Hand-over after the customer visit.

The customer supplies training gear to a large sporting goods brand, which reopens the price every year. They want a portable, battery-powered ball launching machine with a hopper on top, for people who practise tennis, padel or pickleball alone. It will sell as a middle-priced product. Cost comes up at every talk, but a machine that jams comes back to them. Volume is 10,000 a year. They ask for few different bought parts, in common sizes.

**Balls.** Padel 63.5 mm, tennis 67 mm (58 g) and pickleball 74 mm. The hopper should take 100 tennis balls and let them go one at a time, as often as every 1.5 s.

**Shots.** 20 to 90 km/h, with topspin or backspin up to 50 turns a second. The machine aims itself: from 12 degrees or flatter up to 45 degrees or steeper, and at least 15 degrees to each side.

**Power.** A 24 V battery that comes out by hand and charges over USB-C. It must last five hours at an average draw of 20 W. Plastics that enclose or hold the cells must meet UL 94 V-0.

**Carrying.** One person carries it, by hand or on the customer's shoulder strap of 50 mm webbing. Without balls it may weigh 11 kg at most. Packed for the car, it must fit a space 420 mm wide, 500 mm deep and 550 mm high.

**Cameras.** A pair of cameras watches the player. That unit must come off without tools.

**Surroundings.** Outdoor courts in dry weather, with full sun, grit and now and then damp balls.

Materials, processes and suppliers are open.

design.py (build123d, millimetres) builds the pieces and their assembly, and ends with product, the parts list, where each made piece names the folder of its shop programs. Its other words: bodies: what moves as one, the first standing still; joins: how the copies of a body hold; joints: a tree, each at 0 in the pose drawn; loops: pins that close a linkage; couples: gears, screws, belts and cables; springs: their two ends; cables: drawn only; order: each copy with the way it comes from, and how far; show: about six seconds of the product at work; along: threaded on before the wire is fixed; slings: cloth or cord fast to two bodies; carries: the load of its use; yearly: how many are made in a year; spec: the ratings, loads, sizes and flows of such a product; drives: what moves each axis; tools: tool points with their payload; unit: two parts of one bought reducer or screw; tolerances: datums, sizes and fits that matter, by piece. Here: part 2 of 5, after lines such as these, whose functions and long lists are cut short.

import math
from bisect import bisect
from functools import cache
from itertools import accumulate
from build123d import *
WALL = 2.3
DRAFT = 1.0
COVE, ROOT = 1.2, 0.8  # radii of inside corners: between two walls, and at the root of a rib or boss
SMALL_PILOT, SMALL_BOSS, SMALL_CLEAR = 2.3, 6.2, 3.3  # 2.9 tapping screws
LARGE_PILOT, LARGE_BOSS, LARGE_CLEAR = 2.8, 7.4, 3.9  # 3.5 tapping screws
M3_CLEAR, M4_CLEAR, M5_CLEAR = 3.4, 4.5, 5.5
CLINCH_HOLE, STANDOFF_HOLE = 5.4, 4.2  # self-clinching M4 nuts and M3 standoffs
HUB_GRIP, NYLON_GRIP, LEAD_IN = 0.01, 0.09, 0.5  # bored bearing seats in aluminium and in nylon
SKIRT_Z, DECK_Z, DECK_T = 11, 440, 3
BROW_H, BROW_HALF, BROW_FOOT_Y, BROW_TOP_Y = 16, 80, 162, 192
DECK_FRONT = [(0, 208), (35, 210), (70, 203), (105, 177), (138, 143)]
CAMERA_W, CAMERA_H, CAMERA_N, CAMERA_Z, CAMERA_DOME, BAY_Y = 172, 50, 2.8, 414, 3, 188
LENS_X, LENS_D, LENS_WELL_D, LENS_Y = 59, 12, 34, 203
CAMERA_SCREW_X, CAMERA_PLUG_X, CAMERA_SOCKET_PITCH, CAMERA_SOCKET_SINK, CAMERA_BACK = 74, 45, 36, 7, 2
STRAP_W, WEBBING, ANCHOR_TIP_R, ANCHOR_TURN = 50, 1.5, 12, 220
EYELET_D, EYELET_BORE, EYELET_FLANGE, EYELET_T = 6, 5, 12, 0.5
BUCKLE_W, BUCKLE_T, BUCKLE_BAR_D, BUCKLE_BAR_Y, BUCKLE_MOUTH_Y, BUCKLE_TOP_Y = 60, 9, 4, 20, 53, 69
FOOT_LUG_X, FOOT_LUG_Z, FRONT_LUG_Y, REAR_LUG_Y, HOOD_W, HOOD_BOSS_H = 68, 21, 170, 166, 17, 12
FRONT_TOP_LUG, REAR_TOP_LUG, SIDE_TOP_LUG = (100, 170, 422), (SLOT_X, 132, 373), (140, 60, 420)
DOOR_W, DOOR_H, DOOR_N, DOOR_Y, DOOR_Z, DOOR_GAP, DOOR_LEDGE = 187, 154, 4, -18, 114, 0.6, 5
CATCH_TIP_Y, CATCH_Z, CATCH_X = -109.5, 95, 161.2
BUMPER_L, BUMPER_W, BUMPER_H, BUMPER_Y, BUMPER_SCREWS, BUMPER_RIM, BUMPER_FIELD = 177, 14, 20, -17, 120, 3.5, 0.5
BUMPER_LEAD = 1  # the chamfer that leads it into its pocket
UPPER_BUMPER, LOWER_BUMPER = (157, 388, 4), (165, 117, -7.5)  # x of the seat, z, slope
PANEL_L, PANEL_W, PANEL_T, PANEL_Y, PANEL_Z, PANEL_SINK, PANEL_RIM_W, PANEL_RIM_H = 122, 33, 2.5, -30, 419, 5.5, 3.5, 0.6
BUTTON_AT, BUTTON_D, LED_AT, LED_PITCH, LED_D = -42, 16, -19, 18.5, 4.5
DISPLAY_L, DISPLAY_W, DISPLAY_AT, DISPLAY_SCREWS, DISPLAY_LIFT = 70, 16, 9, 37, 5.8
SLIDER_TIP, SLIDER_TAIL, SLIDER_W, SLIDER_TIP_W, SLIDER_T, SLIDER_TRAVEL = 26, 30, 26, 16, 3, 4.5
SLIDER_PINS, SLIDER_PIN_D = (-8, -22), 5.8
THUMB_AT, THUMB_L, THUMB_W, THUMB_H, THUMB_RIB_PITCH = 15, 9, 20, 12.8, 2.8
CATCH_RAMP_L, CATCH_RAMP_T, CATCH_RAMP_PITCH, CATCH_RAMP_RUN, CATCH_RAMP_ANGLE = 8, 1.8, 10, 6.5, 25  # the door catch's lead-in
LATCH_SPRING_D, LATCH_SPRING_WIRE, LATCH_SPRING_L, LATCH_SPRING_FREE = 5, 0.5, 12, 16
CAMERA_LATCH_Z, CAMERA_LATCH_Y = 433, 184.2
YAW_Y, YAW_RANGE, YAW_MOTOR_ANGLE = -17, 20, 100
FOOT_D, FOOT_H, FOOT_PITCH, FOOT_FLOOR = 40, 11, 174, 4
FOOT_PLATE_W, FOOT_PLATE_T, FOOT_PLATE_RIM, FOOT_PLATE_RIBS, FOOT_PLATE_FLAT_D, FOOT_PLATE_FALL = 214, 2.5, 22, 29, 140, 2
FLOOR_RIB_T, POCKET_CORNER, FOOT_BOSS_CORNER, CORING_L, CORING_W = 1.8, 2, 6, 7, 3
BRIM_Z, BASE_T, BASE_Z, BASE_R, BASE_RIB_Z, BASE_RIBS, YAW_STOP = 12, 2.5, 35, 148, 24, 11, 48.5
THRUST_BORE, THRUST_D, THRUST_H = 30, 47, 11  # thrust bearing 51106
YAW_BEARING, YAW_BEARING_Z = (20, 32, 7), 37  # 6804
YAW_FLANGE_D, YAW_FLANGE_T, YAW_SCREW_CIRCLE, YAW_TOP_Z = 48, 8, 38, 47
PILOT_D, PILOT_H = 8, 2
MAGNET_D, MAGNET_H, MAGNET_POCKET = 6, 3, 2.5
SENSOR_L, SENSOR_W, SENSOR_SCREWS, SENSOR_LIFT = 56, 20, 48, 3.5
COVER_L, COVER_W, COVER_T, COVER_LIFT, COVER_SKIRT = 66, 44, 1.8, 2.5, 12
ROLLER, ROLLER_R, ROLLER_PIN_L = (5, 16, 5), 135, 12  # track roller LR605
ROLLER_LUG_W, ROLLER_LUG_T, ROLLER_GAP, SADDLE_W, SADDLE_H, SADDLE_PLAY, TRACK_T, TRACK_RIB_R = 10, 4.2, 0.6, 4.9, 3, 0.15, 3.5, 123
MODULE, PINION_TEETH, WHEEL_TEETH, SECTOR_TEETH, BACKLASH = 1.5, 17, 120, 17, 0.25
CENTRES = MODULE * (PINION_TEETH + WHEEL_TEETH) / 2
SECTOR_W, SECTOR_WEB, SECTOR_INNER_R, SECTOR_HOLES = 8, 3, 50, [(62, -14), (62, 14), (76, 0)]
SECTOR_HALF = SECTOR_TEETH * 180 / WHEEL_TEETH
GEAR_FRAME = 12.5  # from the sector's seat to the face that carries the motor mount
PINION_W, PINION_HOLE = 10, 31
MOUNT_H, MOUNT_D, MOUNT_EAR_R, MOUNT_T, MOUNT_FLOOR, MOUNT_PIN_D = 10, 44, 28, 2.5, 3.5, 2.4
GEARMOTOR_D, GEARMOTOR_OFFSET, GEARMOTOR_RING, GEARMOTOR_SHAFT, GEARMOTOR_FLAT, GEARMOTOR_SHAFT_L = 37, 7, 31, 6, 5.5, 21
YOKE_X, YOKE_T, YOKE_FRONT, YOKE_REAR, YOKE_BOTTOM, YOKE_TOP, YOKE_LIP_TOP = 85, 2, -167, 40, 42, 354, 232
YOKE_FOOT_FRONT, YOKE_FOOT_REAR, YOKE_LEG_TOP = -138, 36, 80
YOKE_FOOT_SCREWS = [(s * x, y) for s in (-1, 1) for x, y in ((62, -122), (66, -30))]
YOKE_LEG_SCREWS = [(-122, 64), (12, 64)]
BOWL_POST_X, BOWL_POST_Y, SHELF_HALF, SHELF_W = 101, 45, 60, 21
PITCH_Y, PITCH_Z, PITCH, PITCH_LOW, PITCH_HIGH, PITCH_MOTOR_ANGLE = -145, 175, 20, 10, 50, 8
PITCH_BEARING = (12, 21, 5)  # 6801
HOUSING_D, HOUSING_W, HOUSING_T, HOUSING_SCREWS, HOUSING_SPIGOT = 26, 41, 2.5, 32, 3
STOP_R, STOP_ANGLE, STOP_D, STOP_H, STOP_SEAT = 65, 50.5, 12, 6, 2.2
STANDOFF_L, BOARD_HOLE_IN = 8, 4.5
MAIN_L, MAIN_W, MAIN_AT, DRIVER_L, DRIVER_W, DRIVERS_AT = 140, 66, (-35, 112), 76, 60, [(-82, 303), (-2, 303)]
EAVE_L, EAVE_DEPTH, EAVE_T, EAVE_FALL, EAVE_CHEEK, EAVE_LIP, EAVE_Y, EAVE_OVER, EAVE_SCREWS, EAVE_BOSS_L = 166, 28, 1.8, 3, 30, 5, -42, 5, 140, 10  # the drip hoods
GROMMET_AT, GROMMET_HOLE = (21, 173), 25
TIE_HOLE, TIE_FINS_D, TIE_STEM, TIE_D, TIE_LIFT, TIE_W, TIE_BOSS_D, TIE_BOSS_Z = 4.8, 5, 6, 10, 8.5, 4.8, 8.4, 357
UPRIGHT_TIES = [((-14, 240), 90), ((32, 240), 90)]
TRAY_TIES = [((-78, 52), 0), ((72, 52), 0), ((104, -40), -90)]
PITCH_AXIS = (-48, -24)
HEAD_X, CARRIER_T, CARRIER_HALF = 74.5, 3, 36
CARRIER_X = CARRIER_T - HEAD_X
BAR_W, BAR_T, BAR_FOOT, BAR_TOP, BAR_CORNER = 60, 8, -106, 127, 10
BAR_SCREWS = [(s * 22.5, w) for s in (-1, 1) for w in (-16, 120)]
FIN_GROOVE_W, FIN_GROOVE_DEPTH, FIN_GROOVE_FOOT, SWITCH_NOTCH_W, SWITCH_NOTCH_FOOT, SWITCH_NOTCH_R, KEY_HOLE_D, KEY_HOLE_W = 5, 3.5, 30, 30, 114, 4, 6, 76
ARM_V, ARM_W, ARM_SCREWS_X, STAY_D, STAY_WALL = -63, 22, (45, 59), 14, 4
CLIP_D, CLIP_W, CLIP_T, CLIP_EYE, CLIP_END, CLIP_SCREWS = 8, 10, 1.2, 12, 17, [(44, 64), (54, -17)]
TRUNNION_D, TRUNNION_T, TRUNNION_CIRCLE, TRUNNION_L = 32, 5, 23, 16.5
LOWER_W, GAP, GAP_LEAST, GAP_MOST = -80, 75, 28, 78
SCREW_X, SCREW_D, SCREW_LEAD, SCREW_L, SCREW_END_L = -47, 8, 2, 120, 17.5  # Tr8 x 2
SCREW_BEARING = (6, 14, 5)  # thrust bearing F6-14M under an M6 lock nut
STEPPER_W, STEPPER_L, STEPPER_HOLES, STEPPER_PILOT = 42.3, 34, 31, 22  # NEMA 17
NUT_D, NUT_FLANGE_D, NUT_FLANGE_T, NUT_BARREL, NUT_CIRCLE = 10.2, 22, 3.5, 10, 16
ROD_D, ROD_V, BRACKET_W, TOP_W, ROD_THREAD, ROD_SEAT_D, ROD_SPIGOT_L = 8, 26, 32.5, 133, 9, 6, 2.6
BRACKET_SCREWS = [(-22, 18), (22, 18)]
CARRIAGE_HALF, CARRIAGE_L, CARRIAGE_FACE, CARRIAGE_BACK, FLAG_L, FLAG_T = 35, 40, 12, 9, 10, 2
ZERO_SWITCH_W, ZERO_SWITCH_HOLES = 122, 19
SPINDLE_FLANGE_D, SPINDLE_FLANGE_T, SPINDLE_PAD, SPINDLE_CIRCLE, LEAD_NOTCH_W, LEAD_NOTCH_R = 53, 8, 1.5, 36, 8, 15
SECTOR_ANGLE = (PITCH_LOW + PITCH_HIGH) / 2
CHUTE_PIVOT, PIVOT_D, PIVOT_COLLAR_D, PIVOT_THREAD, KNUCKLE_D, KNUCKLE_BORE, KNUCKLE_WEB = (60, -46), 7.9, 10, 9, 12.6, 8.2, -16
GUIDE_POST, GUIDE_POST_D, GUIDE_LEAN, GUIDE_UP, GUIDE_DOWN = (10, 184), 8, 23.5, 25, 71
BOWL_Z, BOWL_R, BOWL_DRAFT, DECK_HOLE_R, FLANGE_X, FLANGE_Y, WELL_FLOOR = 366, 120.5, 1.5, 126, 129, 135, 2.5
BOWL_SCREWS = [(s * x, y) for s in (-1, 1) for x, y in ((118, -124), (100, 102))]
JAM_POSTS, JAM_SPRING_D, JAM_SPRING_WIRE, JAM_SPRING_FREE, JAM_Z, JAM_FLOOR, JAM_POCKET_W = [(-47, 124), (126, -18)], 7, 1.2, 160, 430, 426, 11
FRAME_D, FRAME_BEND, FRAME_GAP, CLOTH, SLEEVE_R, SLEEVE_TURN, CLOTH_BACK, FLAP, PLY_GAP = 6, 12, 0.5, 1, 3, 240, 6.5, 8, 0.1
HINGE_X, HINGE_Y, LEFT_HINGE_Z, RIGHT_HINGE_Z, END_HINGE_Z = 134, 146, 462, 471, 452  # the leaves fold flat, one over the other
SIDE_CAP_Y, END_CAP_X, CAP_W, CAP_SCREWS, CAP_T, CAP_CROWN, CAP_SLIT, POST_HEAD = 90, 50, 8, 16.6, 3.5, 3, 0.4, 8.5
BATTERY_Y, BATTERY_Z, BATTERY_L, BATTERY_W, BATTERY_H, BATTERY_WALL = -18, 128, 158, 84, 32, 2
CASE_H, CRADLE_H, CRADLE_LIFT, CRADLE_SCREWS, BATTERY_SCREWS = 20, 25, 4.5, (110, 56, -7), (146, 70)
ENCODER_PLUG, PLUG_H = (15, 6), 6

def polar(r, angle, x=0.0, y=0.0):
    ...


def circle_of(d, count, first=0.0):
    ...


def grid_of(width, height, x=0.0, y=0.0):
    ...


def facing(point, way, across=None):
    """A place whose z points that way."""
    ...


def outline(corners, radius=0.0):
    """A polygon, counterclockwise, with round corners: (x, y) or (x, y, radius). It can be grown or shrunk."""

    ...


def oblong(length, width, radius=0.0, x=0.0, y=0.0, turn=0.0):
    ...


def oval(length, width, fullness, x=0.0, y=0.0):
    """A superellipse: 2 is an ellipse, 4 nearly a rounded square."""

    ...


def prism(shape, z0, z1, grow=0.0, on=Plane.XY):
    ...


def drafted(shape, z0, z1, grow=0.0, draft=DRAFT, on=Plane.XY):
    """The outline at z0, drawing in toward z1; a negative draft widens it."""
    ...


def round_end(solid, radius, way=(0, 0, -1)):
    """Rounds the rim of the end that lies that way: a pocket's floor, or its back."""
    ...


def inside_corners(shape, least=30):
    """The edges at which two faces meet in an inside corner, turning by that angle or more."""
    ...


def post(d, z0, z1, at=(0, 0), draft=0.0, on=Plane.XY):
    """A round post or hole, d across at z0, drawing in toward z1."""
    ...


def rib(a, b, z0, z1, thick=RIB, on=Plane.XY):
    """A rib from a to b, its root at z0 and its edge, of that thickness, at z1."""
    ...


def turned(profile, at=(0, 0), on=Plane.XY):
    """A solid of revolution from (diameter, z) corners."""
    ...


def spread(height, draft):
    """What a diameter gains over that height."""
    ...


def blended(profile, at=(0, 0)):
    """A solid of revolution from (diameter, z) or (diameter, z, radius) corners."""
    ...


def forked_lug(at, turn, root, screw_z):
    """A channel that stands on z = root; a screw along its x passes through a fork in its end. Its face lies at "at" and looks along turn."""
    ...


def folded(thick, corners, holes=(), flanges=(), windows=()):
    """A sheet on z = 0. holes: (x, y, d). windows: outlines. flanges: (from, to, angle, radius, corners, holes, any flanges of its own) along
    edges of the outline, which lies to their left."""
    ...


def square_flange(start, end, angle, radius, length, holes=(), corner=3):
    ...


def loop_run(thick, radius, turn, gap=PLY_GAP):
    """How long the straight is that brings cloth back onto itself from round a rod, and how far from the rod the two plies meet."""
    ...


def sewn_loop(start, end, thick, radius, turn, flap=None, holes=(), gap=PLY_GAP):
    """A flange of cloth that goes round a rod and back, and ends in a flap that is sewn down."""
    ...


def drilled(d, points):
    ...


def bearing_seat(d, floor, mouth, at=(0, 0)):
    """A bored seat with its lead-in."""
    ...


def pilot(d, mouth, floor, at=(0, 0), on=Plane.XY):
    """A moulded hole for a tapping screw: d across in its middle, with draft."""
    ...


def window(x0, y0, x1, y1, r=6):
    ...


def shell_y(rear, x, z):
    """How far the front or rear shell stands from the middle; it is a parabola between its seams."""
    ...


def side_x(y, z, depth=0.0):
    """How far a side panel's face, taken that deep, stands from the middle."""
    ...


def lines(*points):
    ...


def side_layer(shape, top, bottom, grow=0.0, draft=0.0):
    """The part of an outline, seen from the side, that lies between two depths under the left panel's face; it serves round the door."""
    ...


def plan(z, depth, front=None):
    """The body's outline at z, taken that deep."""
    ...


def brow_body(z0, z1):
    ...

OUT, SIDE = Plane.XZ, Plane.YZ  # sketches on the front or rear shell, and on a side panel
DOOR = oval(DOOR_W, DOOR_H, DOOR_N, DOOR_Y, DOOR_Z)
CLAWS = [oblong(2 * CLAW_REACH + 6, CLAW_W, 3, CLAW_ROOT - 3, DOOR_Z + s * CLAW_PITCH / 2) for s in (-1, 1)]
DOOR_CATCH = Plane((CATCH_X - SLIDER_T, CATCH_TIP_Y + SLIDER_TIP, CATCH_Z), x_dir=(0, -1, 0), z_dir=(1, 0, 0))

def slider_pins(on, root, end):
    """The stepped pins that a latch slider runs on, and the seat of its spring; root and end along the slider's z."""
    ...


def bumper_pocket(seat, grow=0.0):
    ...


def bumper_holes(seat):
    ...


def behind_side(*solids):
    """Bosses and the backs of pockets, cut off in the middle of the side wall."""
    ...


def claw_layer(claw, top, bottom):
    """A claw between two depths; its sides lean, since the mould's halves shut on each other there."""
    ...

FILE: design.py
@cache
def make_door():
    """Battery door: two claws at the rear edge, pins for the sliding catch, pocket for the bumper that is its grip."""
    with BuildPart() as door:
        add(side_layer(DOOR, 0.01, WALL, -DOOR_GAP / 2))
        add(behind_side(bumper_pocket(LOWER_BUMPER, WALL)))
        fillet(door.edges(Select.NEW), ROOT)
        add(behind_side(*slider_pins(DOOR_CATCH, 22, -0.2)))
        add([claw_layer(claw, WALL / 2, 2 * WALL - 0.3).cut(side_layer(claw, None, WALL + 0.25, 1).cut(prism(DOOR, 130, 200, -DOOR_GAP / 2 - 0.05, SIDE))) for claw in CLAWS])
        pilots = [pilot(SMALL_PILOT, -0.2, side_x(DOOR_CATCH.origin.Y - x, CATCH_Z) - 1.2 * WALL - DOOR_CATCH.origin.X, (x, 0), DOOR_CATCH) for x in SLIDER_PINS]
        thumb = prism(oblong(THUMB_L + SLIDER_TRAVEL + 0.6, THUMB_W + 0.6, 2, THUMB_AT - SLIDER_TRAVEL / 2), SLIDER_T, 30, on=DOOR_CATCH)
        add([bumper_pocket(LOWER_BUMPER), *bumper_holes(LOWER_BUMPER), thumb, *pilots], mode=Mode.SUBTRACT)
    return door.part


def hinge_seats():
    """Where the hopper's rods are clamped: z up, x across the rod."""
    sides = [Plane((s * HINGE_X, k * SIDE_CAP_Y, z)) for s, z in ((1, LEFT_HINGE_Z), (-1, RIGHT_HINGE_Z)) for k in (-1, 1)]
    return sides + [Plane((k * END_CAP_X, s * HINGE_Y, END_HINGE_Z), x_dir=(0, 1, 0), z_dir=(0, 0, 1)) for s in (-1, 1) for k in (-1, 1)]


CAP = oblong(CAP_SCREWS + CAP_W, CAP_W, CAP_W / 2)
CAP_HOLES = [(s * CAP_SCREWS / 2, 0) for s in (-1, 1)]
DECK_LUGS = [(s * FRONT_TOP_LUG[0], -FRONT_TOP_LUG[1], FRONT_TOP_LUG[2], -90) for s in (-1, 1)] + [(*REAR_TOP_LUG, 90), (*SIDE_TOP_LUG, 0)]  # a driver reaches the rear one through the slot
FOOT_LUGS = [(s * FOOT_LUG_X, y) for y in (-FRONT_LUG_Y, REAR_LUG_Y) for s in (-1, 1)]


def spring_pockets():
    """The anti-jam spring's ends lie sunk in the rim of the feed bowl."""
    turns = [math.degrees(math.atan2(b[1] - a[1], b[0] - a[0])) for a, b in (JAM_POSTS, JAM_POSTS[::-1])]
    return [oblong(24 + JAM_POCKET_W, JAM_POCKET_W, JAM_POCKET_W / 2, *polar(12, turn, *at), turn) for at, turn in zip(JAM_POSTS, turns)]


def post_hollows(seat):
    """A hinge post is cored from below."""
    return [drafted(shape, top, DECK_Z - 0.5 - seat.origin.Z, grow, -0.6, seat) for shape, top, grow in ((oblong(9, 4, 1.5), -5, -0.1), (CAP, -POST_HEAD, -1.9))]


@cache
def make_deck():
    """The yellow top with the brow, the hopper's hinge posts and the opening for the feed bowl."""
    top = DECK_Z + DECK_T
    with BuildPart() as deck:
        add([brow_body(0, DECK_T), prism(oblong(400, 400, 0, 0, 200 - BROW_FOOT_Y), DECK_Z, top)])
        add(prism(plan(DECK_Z, -0.5, DECK_FRONT), DECK_Z - 1, DECK_Z + 30), mode=Mode.INTERSECT)
        add([drafted(CAP, 0, top - 1 - seat.origin.Z, 0, -0.6, seat) for seat in hinge_seats()])
        add([forked_lug((x, y), turn, DECK_Z + 1, z) for x, y, z, turn in DECK_LUGS] + [post(SMALL_BOSS, DECK_Z - 6, DECK_Z + 1, at, -DRAFT) for at in BOWL_SCREWS])
        cuts = [post(2 * DECK_HOLE_R, DECK_Z - 1, top + 0.01), *(pilot(SMALL_PILOT, top, DECK_Z - 6, at) for at in BOWL_SCREWS)]
        cuts += [prism(pocket, DECK_Z - 1, top + 0.01, WALL + 0.8) for pocket in spring_pockets()]
        cuts.append(prism(oblong(SLIDER_TIP_W + 1, SLIDER_T + 1, 0.5, 0, SLIDER_T / 2 - CAMERA_LATCH_Y), DECK_Z, DECK_Z + 30))
        for seat in hinge_seats():
            cuts += [post(FRAME_D, -CAP_W, CAP_W, on=Plane(seat.origin, z_dir=seat.y_dir)), *post_hollows(seat)]
            cuts += [pilot(SMALL_PILOT, 0, -POST_HEAD, at, seat) for at in CAP_HOLES]
        add(cuts, mode=Mode.SUBTRACT)
    return deck.part


def make_hinge_cap():
    """Its screws draw it across the slit onto a hopper rod, tightly enough for the leaf to stay where it is put."""
    with BuildPart() as cap:
        add(prism(CAP, CAP_SLIT, CAP_T))
        add(post(FRAME_D + 2 * CAP_CROWN, 0.4 - CAP_W / 2, CAP_W / 2 - 0.4, on=Plane.XZ) & drafted(CAP, CAP_SLIT, 7, -0.4, 3))
        add([post(FRAME_D, -CAP_W, CAP_W, on=Plane.XZ), *(post(SMALL_CLEAR, -1, 6, at) for at in CAP_HOLES)], mode=Mode.SUBTRACT)
    return cap.part


def make_bumper():
    """A yellow strip with a sunk field in its face, cored from behind between its two screws."""
    with BuildPart() as bumper:
        add([drafted(oblong(BUMPER_L, BUMPER_W, 3), BUMPER_LEAD, z, draft=draft) for z, draft in ((BUMPER_H, DRAFT), (0, 45))])
        chamfer(bumper.faces().sort_by(Axis.Z)[-1].edges(), 1.5)
        add(drafted(oblong(BUMPER_L - 2 * BUMPER_RIM, BUMPER_W - 2 * BUMPER_RIM, 1), BUMPER_H, BUMPER_H - BUMPER_FIELD, draft=20), mode=Mode.SUBTRACT)
        end = (BUMPER_L - BUMPER_SCREWS) / 2 - 7
        cells = [(BUMPER_SCREWS / 2 - 5.5, s * (BUMPER_SCREWS / 4 - 1.25)) for s in (-1, 1)] + [(end, s * (BUMPER_SCREWS / 2 + 4 + end / 2)) for s in (-1, 1)]
        add([drafted(oblong(length, BUMPER_W - 6, 2, x), 0, BUMPER_H - 3) for length, x in cells], mode=Mode.SUBTRACT)
        add([pilot(LARGE_PILOT, 0, BUMPER_H - 3, (s * BUMPER_SCREWS / 2, 0)) for s in (-1, 1)], mode=Mode.SUBTRACT)
    return bumper.part


ANCHOR_LOOP_R, ANCHOR_GAP = BUCKLE_BAR_D / 2 + 0.1, WEBBING + PLY_GAP
ANCHOR_T, ANCHOR_MEET = 2 * WEBBING + ANCHOR_GAP, BUCKLE_BAR_Y - loop_run(WEBBING, ANCHOR_LOOP_R, ANCHOR_TURN, ANCHOR_GAP)[1]
ANCHOR_TIP = ANCHOR_TIP_R / math.cos(math.atan2(ANCHOR_MEET, STRAP_W / 2) + math.asin(ANCHOR_TIP_R / math.hypot(ANCHOR_MEET, STRAP_W / 2)))
ANCHOR_POINT = [(-STRAP_W / 2, ANCHOR_MEET), (0, -ANCHOR_TIP, ANCHOR_TIP_R), (STRAP_W / 2, ANCHOR_MEET)]


def anchor_sheet():
    """Webbing with heat-sealed edges, doubled round the buckle's bar. An eyelet passes both plies, so the strap pulls on it without a lever."""
    half = STRAP_W / 2
    flap = [(0, 0), (STRAP_W, 0), (half, ANCHOR_MEET + ANCHOR_TIP, ANCHOR_TIP_R)]
    loop = sewn_loop((half, BUCKLE_BAR_Y), (-half, BUCKLE_BAR_Y), WEBBING, ANCHOR_LOOP_R, ANCHOR_TURN, flap, [(half, ANCHOR_MEET, EYELET_D)], ANCHOR_GAP)
    return WEBBING, [*ANCHOR_POINT, (half, BUCKLE_BAR_Y), (-half, BUCKLE_BAR_Y)], [(0, 0, EYELET_D)], [loop], []


def doubler_sheet():
    """Webbing laid crosswise between the anchor's plies, so that warp threads run behind the eyelet. Three bar tacks, in a triangle round the eyelet, go through all three"""
    return WEBBING, [(x, y, *(radius or [1])) for x, y, *radius in ANCHOR_POINT], [(0, 0, EYELET_D)], [], []


def make_strap_anchor():
    return sheet_piece(anchor_sheet())


def make_anchor_doubler():
    return sheet_piece(doubler_sheet())


def make_latch_slider():
    """The camera's release button; its spring pushes it toward +x."""
    tip, tail, half, nose = SLIDER_TIP, -SLIDER_TAIL, SLIDER_W / 2, SLIDER_TIP_W / 2
    with BuildPart() as slider:
        add(prism(outline([(tail, -half, 2), (0, -half, 1), (0, -nose), (tip, -nose, 2), (tip, nose, 2), (0, nose), (0, half, 1), (tail, half, 2)]), 0, SLIDER_T))
        add(prism(oblong(4, 2.2, 0, tail - 1.5), 0, SLIDER_T))
        add([prism(oblong(SLIDER_PIN_D + SLIDER_TRAVEL, SLIDER_PIN_D + 0.3, SLIDER_PIN_D / 2, x + SLIDER_TRAVEL / 2), 0, SLIDER_T) for x in SLIDER_PINS], mode=Mode.SUBTRACT)
    return slider.part


def make_door_catch():
    """The same slider with a ribbed thumb pad, which stands out of the door. Two ramps behind its tip ride over the ledge when the door is pushed shut."""
    pad, top, blank = oblong(THUMB_L, THUMB_W, 2, THUMB_AT), SLIDER_T + THUMB_H, make_latch_slider()
    depth = CATCH_RAMP_RUN / math.tan(math.radians(CATCH_RAMP_ANGLE))
    wedge = prism(outline([(0, 0), (0, -depth), (SLIDER_TIP - CATCH_RAMP_RUN, -depth), (SLIDER_TIP, 0)]), -SLIDER_W / 2, SLIDER_W / 2, on=OUT)
    ramps = [drafted(oblong(CATCH_RAMP_L, CATCH_RAMP_T, 0, SLIDER_TIP - CATCH_RAMP_L / 2, s * CATCH_RAMP_PITCH / 2), 0, -depth) & wedge for s in (-1, 1)]
    with BuildPart() as catch:
        add([blank, drafted(pad, 0, top, draft=0.6), *ramps])
        add([drafted(oblong(1.4, THUMB_W - 5, 0, THUMB_AT + k * THUMB_RIB_PITCH), top, top + 0.6, draft=20) for k in (-1, 0, 1)])
        add(drafted(pad, 0, top - 2, -2, 0.6), mode=Mode.SUBTRACT)
    return catch.part


def coil(d, wire, length):
    with BuildPart() as spring:
        Cylinder(d / 2, length, align=(Align.CENTER, Align.CENTER, Align.MIN))
        Hole(d / 2 - wire)
    return spring.part


def make_latch_spring():
    return coil(LATCH_SPRING_D, LATCH_SPRING_WIRE, LATCH_SPRING_L)


DISPLAY_HOLES = [(s * DISPLAY_SCREWS / 2, 0) for s in (-1, 1)]
LEDS = [(LED_AT + k * LED_PITCH, 0) for k in range(4)]


def make_power_panel():
    """Carries the power button and the charge display inside a low rim."""
    posts = [(DISPLAY_AT + x, y) for x, y in DISPLAY_HOLES]
    with BuildPart() as panel:
        with BuildSketch():
            SlotOverall(PANEL_L, PANEL_W)
            with Locations((BUTTON_AT, 0)):
                Circle(BUTTON_D / 2 + 0.1, mode=Mode.SUBTRACT)
            with Locations(*LEDS):
                Circle(LED_D / 2, mode=Mode.SUBTRACT)
        extrude(amount=PANEL_T)
        with BuildSketch(Plane.XY.offset(PANEL_T)):
            SlotOverall(PANEL_L, PANEL_W)
            SlotOverall(PANEL_L - 2 * PANEL_RIM_W, PANEL_W - 2 * PANEL_RIM_W, mode=Mode.SUBTRACT)
        extrude(amount=PANEL_RIM_H)
        add([post(SMALL_BOSS, -DISPLAY_LIFT, 0, at, -DRAFT) for at in posts])
        add([pilot(SMALL_PILOT, -DISPLAY_LIFT, 1.2, at) for at in posts], mode=Mode.SUBTRACT)
    return panel.part


CAMERA = oval(CAMERA_W, CAMERA_H, CAMERA_N)


def make_camera_housing():
    """The camera's glossy face, domed like the shell, with two lens wells. z points out of the bay, from its floor."""

    def behind_face(depth):
        def section(y):
            top, end = (shell_y(False, x, CAMERA_Z) + 1.5 - CAMERA_DOME * (2 * y / CAMERA_H) ** 2 - BAY_Y - depth for x in (0, 90))
            return Wire([Edge.make_bezier((-90, y, end), (0, y, 2 * top - end), (90, y, end)), *lines((90, y, end), (90, y, -20), (-90, y, -20), (-90, y, end))])

        return Solid.make_loft([section(y) for y in (-40, 0, 40)])

    def wells(grow):
        floor = LENS_Y - BAY_Y - grow
        return [turned([(0, floor), (LENS_D + 3 + grow, floor), (LENS_WELL_D + grow + 2, floor + 13), (LENS_WELL_D + grow + 4, floor + 25), (0, floor + 25)], (s * LENS_X, 0)) for s in (-1, 1)]

    screws = [(s * CAMERA_SCREW_X, 0) for s in (-1, 1)]
    with BuildPart() as housing:
        add(drafted(CAMERA, CAMERA_BACK, 45, 0, 0.6) & behind_face(0))
        add(drafted(CAMERA, CAMERA_BACK - 1, 45, -2, 0.6) & behind_face(2.1), mode=Mode.SUBTRACT)
        fillet(inside_corners(housing.part), ROOT)
        add([solid & behind_face(1) for solid in (*wells(2), *(post(SMALL_BOSS, CAMERA_BACK, 30, at, -DRAFT) for at in screws))])
        add(wells(0), mode=Mode.SUBTRACT)
        add([*(post(LENS_D + 0.3, 5, 30, (s * LENS_X, 0)) for s in (-1, 1)), *(pilot(SMALL_PILOT, CAMERA_BACK, CAMERA_BACK + 10, at) for at in screws)], mode=Mode.SUBTRACT)
    return housing.part


# ======================================================================== Aiming gears

GEAR_Z = BASE_Z - GEAR_FRAME
YAW_GEARS = Pos(0, YAW_Y, GEAR_Z) * Rot(0, 0, YAW_MOTOR_ANGLE)  # z from the sector toward the motor, x toward the pinion
PITCH_GEARS = facing((-HEAD_X, PITCH_Y, PITCH_Z), (-1, 0, 0), (0, *polar(1, PITCH_MOTOR_ANGLE)))
MOUNT_SEAT = Pos(CENTRES + GEARMOTOR_OFFSET, 0, GEAR_FRAME)
MOUNT_EARS = [polar(MOUNT_EAR_R, angle) for angle in (-90, 0, 90)]
MOUNT_PINS = [polar((MOUNT_D - MOUNT_T) / 2, angle) for angle in (-45, 45)]
GEARMOTOR_SCREWS = circle_of(GEARMOTOR_RING, 3)
SECTOR_SCREWS = [polar(r, angle) for r, angle in SECTOR_HOLES]


def in_plan(place, points):
    """Points of a place, seen from above."""
    return [tuple((place * Pos(*p)).position)[:2] for p in points]


def in_side(place, points):
    """Points of a place, seen from the side."""
    return [tuple((place * Pos(*p)).position)[1:] for p in points]


def involute_teeth(teeth, numbers):
    """The edges round those teeth of a 20 degree wheel, from the middle of the gap before to that of the gap after."""
    pitch = MODULE * teeth / 2
    base, root, tip = pitch * math.cos(math.radians(20)), pitch - 1.25 * MODULE, pitch + MODULE

    def half_tooth(r):
        unrolled = lambda angle: math.tan(angle) - angle
        return math.degrees((math.pi * MODULE - BACKLASH) / 4 / pitch + unrolled(math.radians(20)) - unrolled(math.acos(min(base / r, 1))))

    radii = [max(base, root) + (tip - max(base, root)) * k / 4 for k in range(5)]
    edges = []
    for middle in (k * 360 / teeth for k in numbers):
        for s in (-1, 1):
            foot, gap = middle + s * half_tooth(root), middle + s * 180 / teeth
            edges.append(Edge.make_spline([Vector(*polar(r, middle + s * half_tooth(r))) for r in radii]))
            edges.append(Edge.make_three_point_arc(polar(root, foot), polar(root, (foot + gap) / 2), polar(root, gap)))
            if root < base:
                edges.append(Edge.make_line(polar(root, foot), polar(base, foot)))
        edges.append(Edge.make_three_point_arc(*(polar(tip, middle + s * half_tooth(tip)) for s in (-1, 0, 1))))
    return edges


def d_section(d, across, turn=0.0):
    """A round of d with a flat toward turn."""
    half = math.degrees(math.acos((across - d / 2) / (d / 2)))
    a, b = polar(d / 2, turn + half), polar(d / 2, turn - half)
    return Face(Wire([Edge.make_three_point_arc(a, polar(d / 2, turn + 180), b), Edge.make_line(b, a)]))


def fan(inner, outer, half):
    """A piece of a ring, about +x. It can be grown or shrunk."""

    def wire(grow=0.0):
        arcs = [[polar(r, s * (half + math.degrees(math.asin(grow / r)))) for s in (-1, 0, 1)] for r in (outer + grow, inner - grow)]
        return Wire([Edge.make_three_point_arc(*arcs[0]), Edge.make_line(arcs[0][2], arcs[1][2]), Edge.make_three_point_arc(*arcs[1][::-1]), Edge.make_line(arcs[1][0], arcs[0][0])])

    return wire


PINION_BORE = d_section(GEARMOTOR_SHAFT + 0.04, GEARMOTOR_FLAT + 0.04, 180)


@cache
def make_pinion():
    """The flat of the gearmotor's D shaft drives it; retaining compound takes up the play."""
    with BuildPart() as pinion:
        with BuildSketch():
            add(Face(Wire(involute_teeth(PINION_TEETH, range(PINION_TEETH)))))
            add(PINION_BORE, mode=Mode.SUBTRACT)
        extrude(amount=PINION_W)
    return pinion.part


@cache
def make_sector():
    """A piece of the large wheel, for yaw and pitch. Its side ribs meet the stops."""
    root = MODULE * (WHEEL_TEETH / 2 - 1.25)
    inner = [polar(SECTOR_INNER_R, s * SECTOR_HALF) for s in (-1, 0, 1)]
    sides = [Edge.make_line(inner[s + 1], polar(root, s * SECTOR_HALF)) for s in (-1, 1)]
    with BuildPart() as sector:
        with BuildSketch():
            add(Face(Wire([*involute_teeth(WHEEL_TEETH, range(-(SECTOR_TEETH // 2), SECTOR_TEETH // 2 + 1)), *sides, Edge.make_three_point_arc(*inner)])))
        extrude(amount=SECTOR_W)
        add(drafted(fan(SECTOR_INNER_R - 4, root, SECTOR_HALF), SECTOR_WEB, SECTOR_W, -2.6, -DRAFT), mode=Mode.SUBTRACT)
        with Locations(*SECTOR_SCREWS):
            Hole(SMALL_CLEAR / 2)
    return sector.part


@cache
def make_motor_mount():
    """Holds a gearmotor over its pinion; two pins set the centre distance."""
    with BuildPart() as mount:
        add(post(MOUNT_D + 0.4, 0, MOUNT_H, draft=DRAFT))
        add([prism(oblong(12, 8, 3.9, x * 0.93, y * 0.93, math.degrees(math.atan2(y, x))), 0, MOUNT_T) for x, y in MOUNT_EARS])
        add(post(MOUNT_D - 2 * MOUNT_T - 0.4, 0, MOUNT_H - MOUNT_FLOOR, draft=DRAFT), mode=Mode.SUBTRACT)
        add([post(MOUNT_PIN_D, 0, -1.8, at, 2) for at in MOUNT_PINS])
        add([post(12.3, 0, MOUNT_H, (-GEARMOTOR_OFFSET, 0)), *(post(SMALL_CLEAR, 0, MOUNT_H, at) for at in GEARMOTOR_SCREWS + MOUNT_EARS)], mode=Mode.SUBTRACT)
    return mount.part


# ======================================================================== Turntable

FEET = grid_of(FOOT_PITCH, FOOT_PITCH)
YAW_FLANGE_Z = FOOT_H + FOOT_PLATE_T
THRUST_Z = YAW_FLANGE_Z + YAW_FLANGE_T
YAW_SCREWS = circle_of(YAW_SCREW_CIRCLE, 4, 45)
CIRCLIP_Z = YAW_BEARING_Z + YAW_BEARING[2]
SENSOR_HOLES = [(s * SENSOR_SCREWS / 2, 0) for s in (-1, 1)]
YAW_SPINDLE = [
    (0, YAW_FLANGE_Z - PILOT_H), (PILOT_D - 1, YAW_FLANGE_Z - PILOT_H), (PILOT_D, YAW_FLANGE_Z - PILOT_H + 0.5), (PILOT_D, YAW_FLANGE_Z),
    (YAW_FLANGE_D, YAW_FLANGE_Z), (YAW_FLANGE_D, THRUST_Z), (THRUST_BORE, THRUST_Z), (THRUST_BORE, THRUST_Z + 3), (THRUST_BORE - 1, THRUST_Z + 3.5),
    (YAW_BEARING[0] + 3, THRUST_Z + 3.5), (YAW_BEARING[0] + 3, YAW_BEARING_Z), (YAW_BEARING[0] + 0.01, YAW_BEARING_Z),
    (YAW_BEARING[0] + 0.01, YAW_TOP_Z - 0.5), (YAW_BEARING[0] - 1, YAW_TOP_Z), (0, YAW_TOP_Z),
]
CIRCLIP_GROOVE, CIRCLIP_SLOT = 19, 1.3  # DIN 471, 20 x 1.2
TRACK_Z = BASE_Z - TRACK_T
ROLLER_Z = TRACK_Z - ROLLER[1] / 2
ROLLER_AXES = [facing((*polar(ROLLER_R, way), ROLLER_Z), (*polar(1, way), 0), (0, 0, 1)) for way in range(45, 360, 90)]  # z points outward


def make_foot():
    with BuildPart() as foot:
        add(post(FOOT_D, FOOT_H, 0, draft=4))
        fillet(foot.faces().sort_by(Axis.Z)[0].edges(), 1.5)
        add([post(10, 0, FOOT_H - FOOT_FLOOR, draft=3), post(LARGE_CLEAR, 0, FOOT_H)], mode=Mode.SUBTRACT)
        add(turned([(17, FOOT_H), (18, FOOT_FLOOR), (FOOT_D - 11, FOOT_FLOOR), (FOOT_D - 10, FOOT_H)]), mode=Mode.SUBTRACT)
    return foot.part


def foot_plate_pockets():
    """The pockets between the ribs of one quarter, rounded in every corner; the widest corners leave the foot's boss."""
    half, rim, boss = FLOOR_RIB_T / 2, FOOT_PLATE_W / 2 - FOOT_PLATE_T, FOOT_PITCH / FOOT_PLATE_RIBS / 2
    spans = [(k * FOOT_PLATE_RIBS + half, min((k + 1) * FOOT_PLATE_RIBS - half, rim)) for k in range(4)]
    radii = {(boss, boss): FOOT_BOSS_CORNER, (4, 4): FOOT_D / 2 - FOOT_PLATE_T - FOOT_BOSS_CORNER - half}
    cells = [[(spans[i][a], spans[k][b], radii.get((i + a, k + b), POCKET_CORNER)) for a, b in ((0, 0), (1, 0), (1, 1), (0, 1))] for i in range(4) for k in range(4) if 0 < i + k < 6]
    return [round_end(drafted(outline(cell), FOOT_PLATE_RIM, YAW_FLANGE_Z, draft=0.6), COVE) for cell in cells]

def roller_saddles():
    """Open upward and blind at both ends, they pinch a roller's pin; the track over the roller keeps it in."""
    slot = oblong(4 * SADDLE_H, SADDLE_W, SADDLE_W / 2, 2 * SADDLE_H - ROLLER[0] / 2)
    return [prism(slot, -ROLLER_PIN_L / 2 - SADDLE_PLAY, ROLLER_PIN_L / 2 + SADDLE_PLAY, on=Plane(axis)) for axis in ROLLER_AXES]


@cache
def make_foot_plate():
    """Stands on the four feet and carries spindle and yaw sector. A roller over each foot takes the body's tilt and the recoil"""
    low, middle, sector = FOOT_PLATE_RIM - FOOT_PLATE_FALL, 2 * FOOT_PLATE_RIBS - FLOOR_RIB_T, in_plan(Rot(0, 0, YAW_MOTOR_ANGLE), SECTOR_SCREWS)
    lugs = [oblong(ROLLER_LUG_T, ROLLER_LUG_W, 1, *polar(ROLLER_R + s * (ROLLER[2] / 2 + ROLLER_GAP + ROLLER_LUG_T / 2), way), way) for way in range(45, 360, 90) for s in (-1, 1)]
    bay = oblong(ROLLER[2] + 2 * ROLLER_GAP, ROLLER[1] + 3, POCKET_CORNER, *polar(ROLLER_R, 45), 45)
    coring = oblong(CORING_W, CORING_L, 1, *polar(ROLLER_R - ROLLER[2] / 2 - ROLLER_GAP - FOOT_PLATE_T - CORING_W / 2, 45), 45)
    with BuildPart() as plate:
        add(drafted(oblong(FOOT_PLATE_W, FOOT_PLATE_W, FOOT_D / 2), FOOT_H, FOOT_PLATE_RIM))
        with PolarLocations(0, 4):
            add([*foot_plate_pockets(), round_end(drafted(bay, FOOT_PLATE_RIM, YAW_FLANGE_Z, draft=0.6), COVE), round_end(drafted(coring, FOOT_H, low - FOOT_PLATE_T), ROOT, (0, 0, 1))], mode=Mode.SUBTRACT)
        add(round_end(drafted(oblong(middle, middle, FOOT_BOSS_CORNER), FOOT_PLATE_RIM, YAW_FLANGE_Z, draft=0.6), COVE), mode=Mode.SUBTRACT)
        add(turned([(FOOT_PLATE_FLAT_D, FOOT_PLATE_RIM), (2 * math.hypot(*FEET[0]) - 10, low), (2 * FOOT_PLATE_W, low), (2 * FOOT_PLATE_W, FOOT_PLATE_RIM + 1), (FOOT_PLATE_FLAT_D, FOOT_PLATE_RIM + 1)]), mode=Mode.SUBTRACT)
        add([post(LARGE_BOSS + 0.4, YAW_FLANGE_Z, GEAR_Z, at, DRAFT) for at in sector] + [drafted(lug, YAW_FLANGE_Z, ROLLER_Z + SADDLE_H, draft=0.6) for lug in lugs])
        add([post(PILOT_D + 0.15, FOOT_H, YAW_FLANGE_Z), *(post(M4_CLEAR, FOOT_H, YAW_FLANGE_Z, at) for at in YAW_SCREWS)], mode=Mode.SUBTRACT)
        add([*roller_saddles(), *(pilot(LARGE_PILOT, low, FOOT_H, at) for at in FEET), *(pilot(SMALL_PILOT, GEAR_Z, YAW_FLANGE_Z, at) for at in sector)], mode=Mode.SUBTRACT)
    return plate.part


def make_yaw_spindle():
    """Carries thrust bearing, guide bearing and the magnet of the angle encoder"""
    with BuildPart() as spindle:
        add(turned(YAW_SPINDLE))
        add(turned([(CIRCLIP_GROOVE, CIRCLIP_Z), (22, CIRCLIP_Z), (22, CIRCLIP_Z + CIRCLIP_SLOT), (CIRCLIP_GROOVE, CIRCLIP_Z + CIRCLIP_SLOT)]), mode=Mode.SUBTRACT)
        add([post(MAGNET_D + 0.1, YAW_TOP_Z - MAGNET_POCKET, YAW_TOP_Z), *(post(4, YAW_FLANGE_Z, THRUST_Z, at) for at in YAW_SCREWS)], mode=Mode.SUBTRACT)
    return spindle.part


def tray_hoods(grow=0.0, draft=DRAFT):
    """Pockets under the tray's brim, open to the outside, for the shells' lugs."""
    return [round_end(drafted(oblong(HOOD_W, 40, 1, x, y + math.copysign(14, y)), FOOT_LUG_Z + 0.5 + grow, BRIM_Z, grow, -draft), ROOT + grow, (0, 0, 1)) for x, y in FOOT_LUGS]


@cache
def make_base_tray():
    """The body's floor: a crown over the foot plate, with the yaw bearings' seats and the rollers' track. Two of its ribs are the yaw stops"""
    axis, under, top, brim = (0, YAW_Y), BASE_Z - BASE_T, YAW_TOP_Z + SENSOR_LIFT, plan(BRIM_Z, WALL + 1.5)
    ears, pins = in_plan(YAW_GEARS * MOUNT_SEAT, MOUNT_EARS), in_plan(YAW_GEARS * MOUNT_SEAT, MOUNT_PINS)
    posts, rim, inner, outer = in_plan(Pos(*axis), SENSOR_HOLES), 2 * TRACK_RIB_R, 2 * BASE_R, 2 * (BASE_R + BASE_T)
    below = [(0, under), (rim - 2.1, under, COVE), (rim - 1.8, BASE_RIB_Z), (rim + 1.8, BASE_RIB_Z), (rim + 2.1, TRACK_Z, COVE), (inner - spread(TRACK_Z - BRIM_Z, 2), TRACK_Z, COVE), (inner, BRIM_Z, COVE + BASE_T), (2 * outer, BRIM_Z)]
    above = [(2 * outer, BRIM_Z + BASE_T), (outer - spread(BASE_T, 2), BRIM_Z + BASE_T, COVE), (outer - spread(BASE_Z - BRIM_Z, 2), BASE_Z, COVE + BASE_T), (0, BASE_Z)]
    ways = [YAW_MOTOR_ANGLE + YAW_STOP + k * (360 - 2 * YAW_STOP) / (BASE_RIBS - 1) for k in range(BASE_RIBS)]
    with BuildPart() as tray:
        add([blended(below + above, axis), *tray_hoods(BASE_T)])
        add([rib(polar(THRUST_D / 2 + 1.5, way, *axis), polar(TRACK_RIB_R, way, *axis), under, BASE_RIB_Z, FLOOR_RIB_T) for way in ways])
        add([post(THRUST_D + 6, under, BASE_RIB_Z, axis, DRAFT), post(YAW_BEARING[1] + 5.6, BASE_Z, CIRCLIP_Z, axis, DRAFT)])
        fillet(inside_corners(tray.part), ROOT)
        add(prism(brim, 0, 2 * BASE_Z), mode=Mode.INTERSECT)
        add(tray_hoods(), mode=Mode.SUBTRACT)
        add([post(LARGE_BOSS, BASE_RIB_Z, under, at, -DRAFT) for at in YOKE_FOOT_SCREWS] + [post(SMALL_BOSS, BASE_RIB_Z + 2, under, at, -DRAFT) for at in ears])
        add([post(SMALL_BOSS, top, BASE_Z, at, -DRAFT) for at in posts] + [post(LARGE_BOSS, FOOT_LUG_Z + HOOD_BOSS_H, FOOT_LUG_Z, at, -DRAFT) for at in FOOT_LUGS])
        fillet([edge for edge in inside_corners(tray.part) if edge.is_closed and edge.center(CenterOf.MASS).Z > FOOT_LUG_Z + 1], ROOT)
        cuts = [round_end(post(THRUST_D + 1, under, BASE_RIB_Z, axis, -DRAFT), ROOT / 2, (0, 0, 1)), post(YAW_BEARING[1] - 4, YAW_BEARING_Z, under, axis, DRAFT), bearing_seat(YAW_BEARING[1] - NYLON_GRIP, YAW_BEARING_Z, CIRCLIP_Z, axis)]
        cuts += [post(PINION_HOLE, under, BASE_Z, *in_plan(YAW_GEARS, [(CENTRES, 0)])), *(post(MOUNT_PIN_D + 0.1, BASE_Z - 2.1, BASE_Z, at) for at in pins), *(post(TIE_HOLE, under, BASE_Z, at) for at, _ in TRAY_TIES)]
        cuts += [pilot(LARGE_PILOT, BASE_Z, BASE_RIB_Z, at) for at in YOKE_FOOT_SCREWS] + [pilot(SMALL_PILOT, BASE_Z, BASE_RIB_Z + 2, at) for at in ears]
        cuts += [pilot(LARGE_PILOT, FOOT_LUG_Z, FOOT_LUG_Z + HOOD_BOSS_H, at) for at in FOOT_LUGS]
        add(cuts + [pilot(SMALL_PILOT, top, top - 10, at) for at in posts], mode=Mode.SUBTRACT)
    return tray.part


COVER = oblong(COVER_L, COVER_W, 10)


def cover_notch():
    return drafted(oblong(6, 10, 0, -ENCODER_PLUG[0], COVER_W / 2), -COVER_SKIRT, -0.5, draft=5)


def make_encoder_cover():
    """Keeps what drips from the chute off the yaw encoder and the bearing under it; the lead leaves through the notch"""
    with BuildPart() as cover:
        add(round_end(drafted(COVER, -COVER_SKIRT, COVER_LIFT + COVER_T), ROOT + COVER_T, (0, 0, 1)))
        add(round_end(drafted(COVER, -COVER_SKIRT, COVER_LIFT, -COVER_T), ROOT, (0, 0, 1)), mode=Mode.SUBTRACT)
        add([post(SMALL_BOSS, 0, COVER_LIFT, at, -DRAFT) for at in SENSOR_HOLES])
        add([cover_notch(), *(post(SMALL_CLEAR, 0, COVER_LIFT + COVER_T, at) for at in SENSOR_HOLES)], mode=Mode.SUBTRACT)
    return cover.part


# ======================================================================== Yoke

UPRIGHT_X = YOKE_X + YOKE_T
HOUSING_HOLES = grid_of(HOUSING_SCREWS, HOUSING_SCREWS)
STOPS = [polar(STOP_R, PITCH_MOTOR_ANGLE + s * STOP_ANGLE, PITCH_Y, PITCH_Z) for s in (-1, 1)]
MAIN_HOLES = grid_of(MAIN_L - 2 * BOARD_HOLE_IN, MAIN_W - 2 * BOARD_HOLE_IN)
DRIVER_HOLES = grid_of(DRIVER_L - 2 * BOARD_HOLE_IN, DRIVER_W - 2 * BOARD_HOLE_IN)
STANDOFFS = [(y + a, z + b) for (y, z), holes in ((MAIN_AT, MAIN_HOLES), *((at, DRIVER_HOLES) for at in DRIVERS_AT)) for a, b in holes]
EAVES_Z = [MAIN_AT[1] + MAIN_W / 2 + EAVE_OVER, DRIVERS_AT[0][1] + DRIVER_W / 2 + EAVE_OVER]
EAVE_BOSSES = [(s * EAVE_SCREWS / 2, SMALL_BOSS / 2 - EAVE_T) for s in (-1, 1)]
EAVE_HOLES = [(EAVE_Y + y, top + z) for top in EAVES_Z for y, z in EAVE_BOSSES]
PITCH_MOUNT_EARS = in_side(PITCH_GEARS * MOUNT_SEAT, MOUNT_EARS)
HOUSING_NUTS = grid_of(HOUSING_SCREWS, HOUSING_SCREWS, PITCH_Y, PITCH_Z)
CRADLE_HOLES = grid_of(*CRADLE_SCREWS)
CRADLE_NUTS = [(BATTERY_Y + y, BATTERY_Z + z) for y, z in CRADLE_HOLES]


def yoke_foot_sheet():
    front, rear, flat = YOKE_FOOT_FRONT, YOKE_FOOT_REAR, BASE_Z + 2 * YOKE_T
    legs = [square_flange((YOKE_X, front), (YOKE_X, rear), 90, YOKE_T, YOKE_LEG_TOP - flat, [(y - front, z - flat, M4_CLEAR) for y, z in YOKE_LEG_SCREWS], 6),
            square_flange((-YOKE_X, rear), (-YOKE_X, front), 90, YOKE_T, YOKE_LEG_TOP - flat, [(rear - y, z - flat, M4_CLEAR) for y, z in YOKE_LEG_SCREWS], 6)]
    corners = [(-YOKE_X, front), (YOKE_X, front), (YOKE_X, rear), (-YOKE_X, rear)]
    return YOKE_T, corners, drilled(LARGE_CLEAR + 0.3, YOKE_FOOT_SCREWS), legs, [window(-34, YAW_Y - 25, 34, YAW_Y + 25, 12), window(-48, -122, 48, -60, 12)]


def guide_slot():
    """The slot for the chute's post."""
    half = GUIDE_POST_D / 2 + 0.15
    corners = [(-GUIDE_DOWN - half, -half), (GUIDE_UP + half, -half), (GUIDE_UP + half, half), (-GUIDE_DOWN - half, half)]
    return [(*at, half - 0.5) for at in in_plan(Pos(*GUIDE_POST) * Rot(0, 0, 90 - GUIDE_LEAN), corners)]


def upright_sheet(side):
    """An upright, seen from the left: its flanges turn outward. The right one has no window: it is the wall between the wheels and the boards.
    The left one is cut back for the driver that closes its panel."""
    top, brow_z, flat_x, lip_foot = YOKE_TOP - 2 * YOKE_T, 312 if side > 0 else 345, UPRIGHT_X + YOKE_T, YOKE_LEG_TOP + 4
    corners = [(YOKE_FOOT_FRONT, YOKE_BOTTOM, 3), (YOKE_REAR, YOKE_BOTTOM, 6), (YOKE_REAR, top - 40, 10), (SHELF_HALF, top - 14, 4), (SHELF_HALF, top), (-SHELF_HALF, top), (-SHELF_HALF, top - 5, 2)]
    corners += [(YOKE_FOOT_FRONT + 8, brow_z, 6), (YOKE_FRONT + 6, YOKE_LIP_TOP, 2), (YOKE_FRONT, YOKE_LIP_TOP), (YOKE_FRONT, lip_foot), (YOKE_FOOT_FRONT, lip_foot, 12)]
    shelf = square_flange((SHELF_HALF, top), (-SHELF_HALF, top), 90 * side, YOKE_T, SHELF_W, [(SHELF_HALF + s * BOWL_POST_Y, BOWL_POST_X - flat_x, CLINCH_HOLE) for s in (-1, 1)])
    lip = square_flange((YOKE_FRONT, YOKE_LIP_TOP), (YOKE_FRONT, lip_foot), 90 * side, YOKE_T, 10)
    holes, windows = [(PITCH_Y, PITCH_Z, HOUSING_D + 0.1), *drilled(CLINCH_HOLE, YOKE_LEG_SCREWS), *drilled(STANDOFF_HOLE, HOUSING_NUTS)], []
    if side > 0:
        holes += drilled(CLINCH_HOLE, CRADLE_NUTS)
        windows = [window(-76, 220, 20, 314, 14), window(-68, 84, -34, 196, 14), window(-126, 216, -92, 292, 10), guide_slot()]
    else:
        holes += drilled(STANDOFF_HOLE, STANDOFFS + STOPS + PITCH_MOUNT_EARS) + drilled(MOUNT_PIN_D + 0.1, in_side(PITCH_GEARS * MOUNT_SEAT, MOUNT_PINS)) + drilled(SMALL_CLEAR, EAVE_HOLES)
        holes += [(*polar(CENTRES, PITCH_MOTOR_ANGLE, PITCH_Y, PITCH_Z), PINION_HOLE), (*GROMMET_AT, GROMMET_HOLE), *((*at, TIE_HOLE) for at, _ in UPRIGHT_TIES)]
    return YOKE_T, corners, holes, [shelf, lip], windows


def eave_body(depth=0.0, below=0.0):
    """All that lies inside a drip hood's face, taken that deep, and so far below its cheeks. z points away from the upright, y up."""

    def section(z):
        share = z / EAVE_DEPTH
        half, top, foot = EAVE_L / 2 - depth - z * math.tan(math.radians(DRAFT)), -depth - EAVE_FALL * share, (EAVE_CHEEK - EAVE_FALL - EAVE_LIP) * share - EAVE_CHEEK - below
        return Plane.XY.offset(z) * outline([(-half, foot), (half, foot), (half, top, 4 - depth), (-half, top, 4 - depth)])()

    return Solid.make_loft([section(0), section(EAVE_DEPTH - depth)], ruled=True)


def make_drip_hood():
    """A roof with cheeks and a lip, over the main board and over the wheel drivers. It sheds what drips from deck and bowl beyond their plugs"""
    with BuildPart() as hood:
        add([eave_body(), *(post(SMALL_BOSS, 0, EAVE_BOSS_L, at, DRAFT) for at in EAVE_BOSSES)])
        add([eave_body(EAVE_T, 10), *(pilot(SMALL_PILOT, 0, EAVE_BOSS_L - 1.5, at) for at in EAVE_BOSSES)], mode=Mode.SUBTRACT)
    return hood.part


def sheet_piece(sheet):
    with BuildPart() as piece:
        add(folded(*sheet))
    return piece.part


def make_yoke_foot():
    return sheet_piece(yoke_foot_sheet())


def make_left_upright():
    return sheet_piece(upright_sheet(1))


def make_right_upright():
    return sheet_piece(upright_sheet(-1))


PITCH_SENSOR_Z = HEAD_X + TRUNNION_L + SENSOR_LIFT - UPRIGHT_X


@cache
def make_bearing_housing():
    """Seats a pitch bearing in an upright; z points outward. The right one carries the angle encoder"""
    shoulder = PITCH_BEARING[2] - HOUSING_SPIGOT
    with BuildPart() as housing:
        with BuildSketch():
            RectangleRounded(HOUSING_W, HOUSING_W, 4.5)
            SlotCenterToCenter(SENSOR_SCREWS, 9)
            with Locations(*HOUSING_HOLES):
                Circle(M3_CLEAR / 2, mode=Mode.SUBTRACT)
        extrude(amount=HOUSING_T)
        add([post(HOUSING_D, 0, -HOUSING_SPIGOT), post(HOUSING_D, HOUSING_T, shoulder + 2, draft=3), *(post(SMALL_BOSS, PITCH_SENSOR_Z, HOUSING_T, at, -DRAFT) for at in SENSOR_HOLES)])
        add([bearing_seat(PITCH_BEARING[1] - NYLON_GRIP, shoulder, -HOUSING_SPIGOT), post(PITCH_BEARING[1] - 2.5, shoulder, shoulder + 2)], mode=Mode.SUBTRACT)
        add([pilot(SMALL_PILOT, PITCH_SENSOR_Z, 0, at) for at in SENSOR_HOLES], mode=Mode.SUBTRACT)
    return housing.part


# ======================================================================== Head


def head_at(pitch):
    """The head's x, v and w."""
    return Pos(0, PITCH_Y, PITCH_Z) * Rot(-pitch, 0, 0) * Pos(0, -PITCH_AXIS[0], -PITCH_AXIS[1])


HEAD = head_at(PITCH)
TRUNNION_HOLES = circle_of(TRUNNION_CIRCLE, 3, -90)
TRUNNION_SCREWS = in_plan(Pos(*PITCH_AXIS), TRUNNION_HOLES)
CARRIER_SECTOR = Pos(*PITCH_AXIS) * Rot(0, 0, SECTOR_ANGLE + PITCH_MOTOR_ANGLE)
SPINDLE_SCREWS = circle_of(SPINDLE_CIRCLE, 4, 45)
LOWER_SCREWS = [(v, LOWER_W + w) for v, w in SPINDLE_SCREWS]
CARRIER_SECTOR_SCREWS = in_plan(CARRIER_SECTOR, SECTOR_SCREWS)
ZERO_SWITCH_SCREWS = [(s * ZERO_SWITCH_HOLES / 2, ZERO_SWITCH_W) for s in (-1, 1)]
STEPPER_SCREWS = grid_of(STEPPER_HOLES, STEPPER_HOLES, SCREW_X)
RODS = [(SCREW_X, s * ROD_V) for s in (-1, 1)]
NUT_SCREWS = [(0, s * NUT_CIRCLE / 2) for s in (-1, 1)]
ARM_SCREWS = [(x, ARM_V) for x in ARM_SCREWS_X]
KEY_HOLES = [(v, KEY_HOLE_W) for v, _ in SPINDLE_SCREWS[:2]]
CARRIER_THREADS = drilled(3, CARRIER_SECTOR_SCREWS + ZERO_SWITCH_SCREWS)
BAR_X, CHEEK_X = CARRIER_X + BAR_T, HEAD_X - CARRIER_T
TRUNNION_NECK = YOKE_X + YOKE_T - HOUSING_SPIGOT - HEAD_X
TRUNNION = [
    (0, 0), (TRUNNION_D, 0), (TRUNNION_D, TRUNNION_T), (PITCH_BEARING[0] + 2.5, TRUNNION_T), (PITCH_BEARING[0] + 2.5, TRUNNION_NECK),
    (PITCH_BEARING[0] + 0.01, TRUNNION_NECK), (PITCH_BEARING[0] + 0.01, TRUNNION_L - 0.5), (PITCH_BEARING[0] - 1, TRUNNION_L), (0, TRUNNION_L),
]


def carrier_sheet():
    """The head's right side, seen from the left. Its nose carries the right trunnion, its wing the cables and the chute's pivot; its top flange carries the stepper and runs on as an arm to the cheek."""
    half, top, flat_x, front, rear = CARRIER_HALF, TOP_W - CARRIER_T, CARRIER_X + CARRIER_T, ARM_V - ARM_W / 2, ARM_V + ARM_W / 2
    nose, axis = PITCH_AXIS[0] - TRUNNION_D / 2 - 2, PITCH_AXIS[1]
    corners = [(-half, LOWER_W - 28, 26), (half, LOWER_W - 28, 26), (half, -58, 8), (70, -56, 10), (70, -8, 10), (60, 72, 8), (half, 76, 8), (half, top), (-half, top)]
    corners += [(-half, axis + 60, 20), (nose, axis + 12, 18), (nose, axis - 12, 18), (-half, axis - 44, 20)]
    holes = drilled(M3_CLEAR, TRUNNION_SCREWS) + drilled(M4_CLEAR, [*LOWER_SCREWS, *BAR_SCREWS, CHUTE_PIVOT]) + drilled(CLINCH_HOLE, CLIP_SCREWS) + [(*PITCH_AXIS, PILOT_D + 0.1), (0, LOWER_W, 20)]
    holes.append((*in_plan(CARRIER_SECTOR, [(SECTOR_HOLES[0][0], 0)])[0], 6))  # room for the sector's gate mark
    edge = [(flat_x, half, 0), (flat_x, -half, 0), (flat_x + 5, -half, 3), (SCREW_X + 10, front, 10), (CHEEK_X - CARRIER_T, front, 3), (CHEEK_X - CARRIER_T, rear, 3), (-4, rear, 12), (SCREW_X + 23, -20, 12), (SCREW_X + 23, half, 3)]
    on_top = [(SCREW_X, 0, STEPPER_PILOT + 0.1), *drilled(M3_CLEAR, STEPPER_SCREWS), *drilled(ROD_SEAT_D, RODS), *drilled(M4_CLEAR, ARM_SCREWS)]
    flange = (half, top), (-half, top), 90, CARRIER_T, *([(half - v, x - flat_x, size) for x, v, size in points] for points in (edge, on_top))
    return CARRIER_T, corners, holes, [flange], [window(-18, 66, 18, 108, 8), window(-18, -54, 18, -28, 8)]


def cheek_sheet():
    """The head's left side. It carries the left trunnion and the chute's pivot, and ties the lower wheel's spindle to the carrier's arm."""
    top, flat_x, front, rear = TOP_W - 2 * CARRIER_T, CHEEK_X - CARRIER_T, ARM_V - ARM_W / 2, ARM_V + ARM_W / 2
    corners = [(-7, LOWER_W - 11, 9), (11, LOWER_W - 11, 9), (14, -66, 8), (68, -54, 7), (68, -38, 7), (-22, -28, 20), (rear, top - 22, 20), (rear, top), (front, top), (front, top - 22, 20), (PITCH_AXIS[0] - TRUNNION_D / 2 - 2, PITCH_AXIS[1] - 12, 18)]
    flange = square_flange((rear, top), (front, top), -90, CARRIER_T, flat_x - ARM_SCREWS_X[0] + 8, [(ARM_W / 2, flat_x - x, CLINCH_HOLE) for x in ARM_SCREWS_X])
    return CARRIER_T, corners, [(*PITCH_AXIS, PILOT_D + 0.1), (0, LOWER_W, M5_CLEAR), (*CHUTE_PIVOT, M4_CLEAR), *drilled(M3_CLEAR, TRUNNION_SCREWS)], [flange], []


def rod_bracket_sheet():
    """Seats the rods' lower ends. The lead screw's thrust bearing pulls on its shelf, and so the ball's squeeze goes to the backbone, not into the stepper."""
    half, top, flat_x = CARRIAGE_HALF, BRACKET_W - 2 * CARRIER_T, BAR_X + 2 * CARRIER_T
    holes = [(half - v, x - flat_x, d) for x, v, d in [*drilled(ROD_SEAT_D, RODS), (SCREW_X, 0, SCREW_BEARING[0] + 0.6)]]
    shelf = square_flange((half, top), (-half, top), 90, CARRIER_T, SCREW_X + 9 - flat_x, holes)
    return CARRIER_T, [(-half, top - 16, 4), (half, top - 16, 4), (half, top), (-half, top)], drilled(M4_CLEAR, BRACKET_SCREWS), [shelf], []


def make_head_carrier():
    thick, corners, holes, *formed = carrier_sheet()
    return sheet_piece((thick, corners, holes + CARRIER_THREADS, *formed))


def make_head_cheek():
    return sheet_piece(cheek_sheet())


def make_rod_bracket():
    return sheet_piece(rod_bracket_sheet())
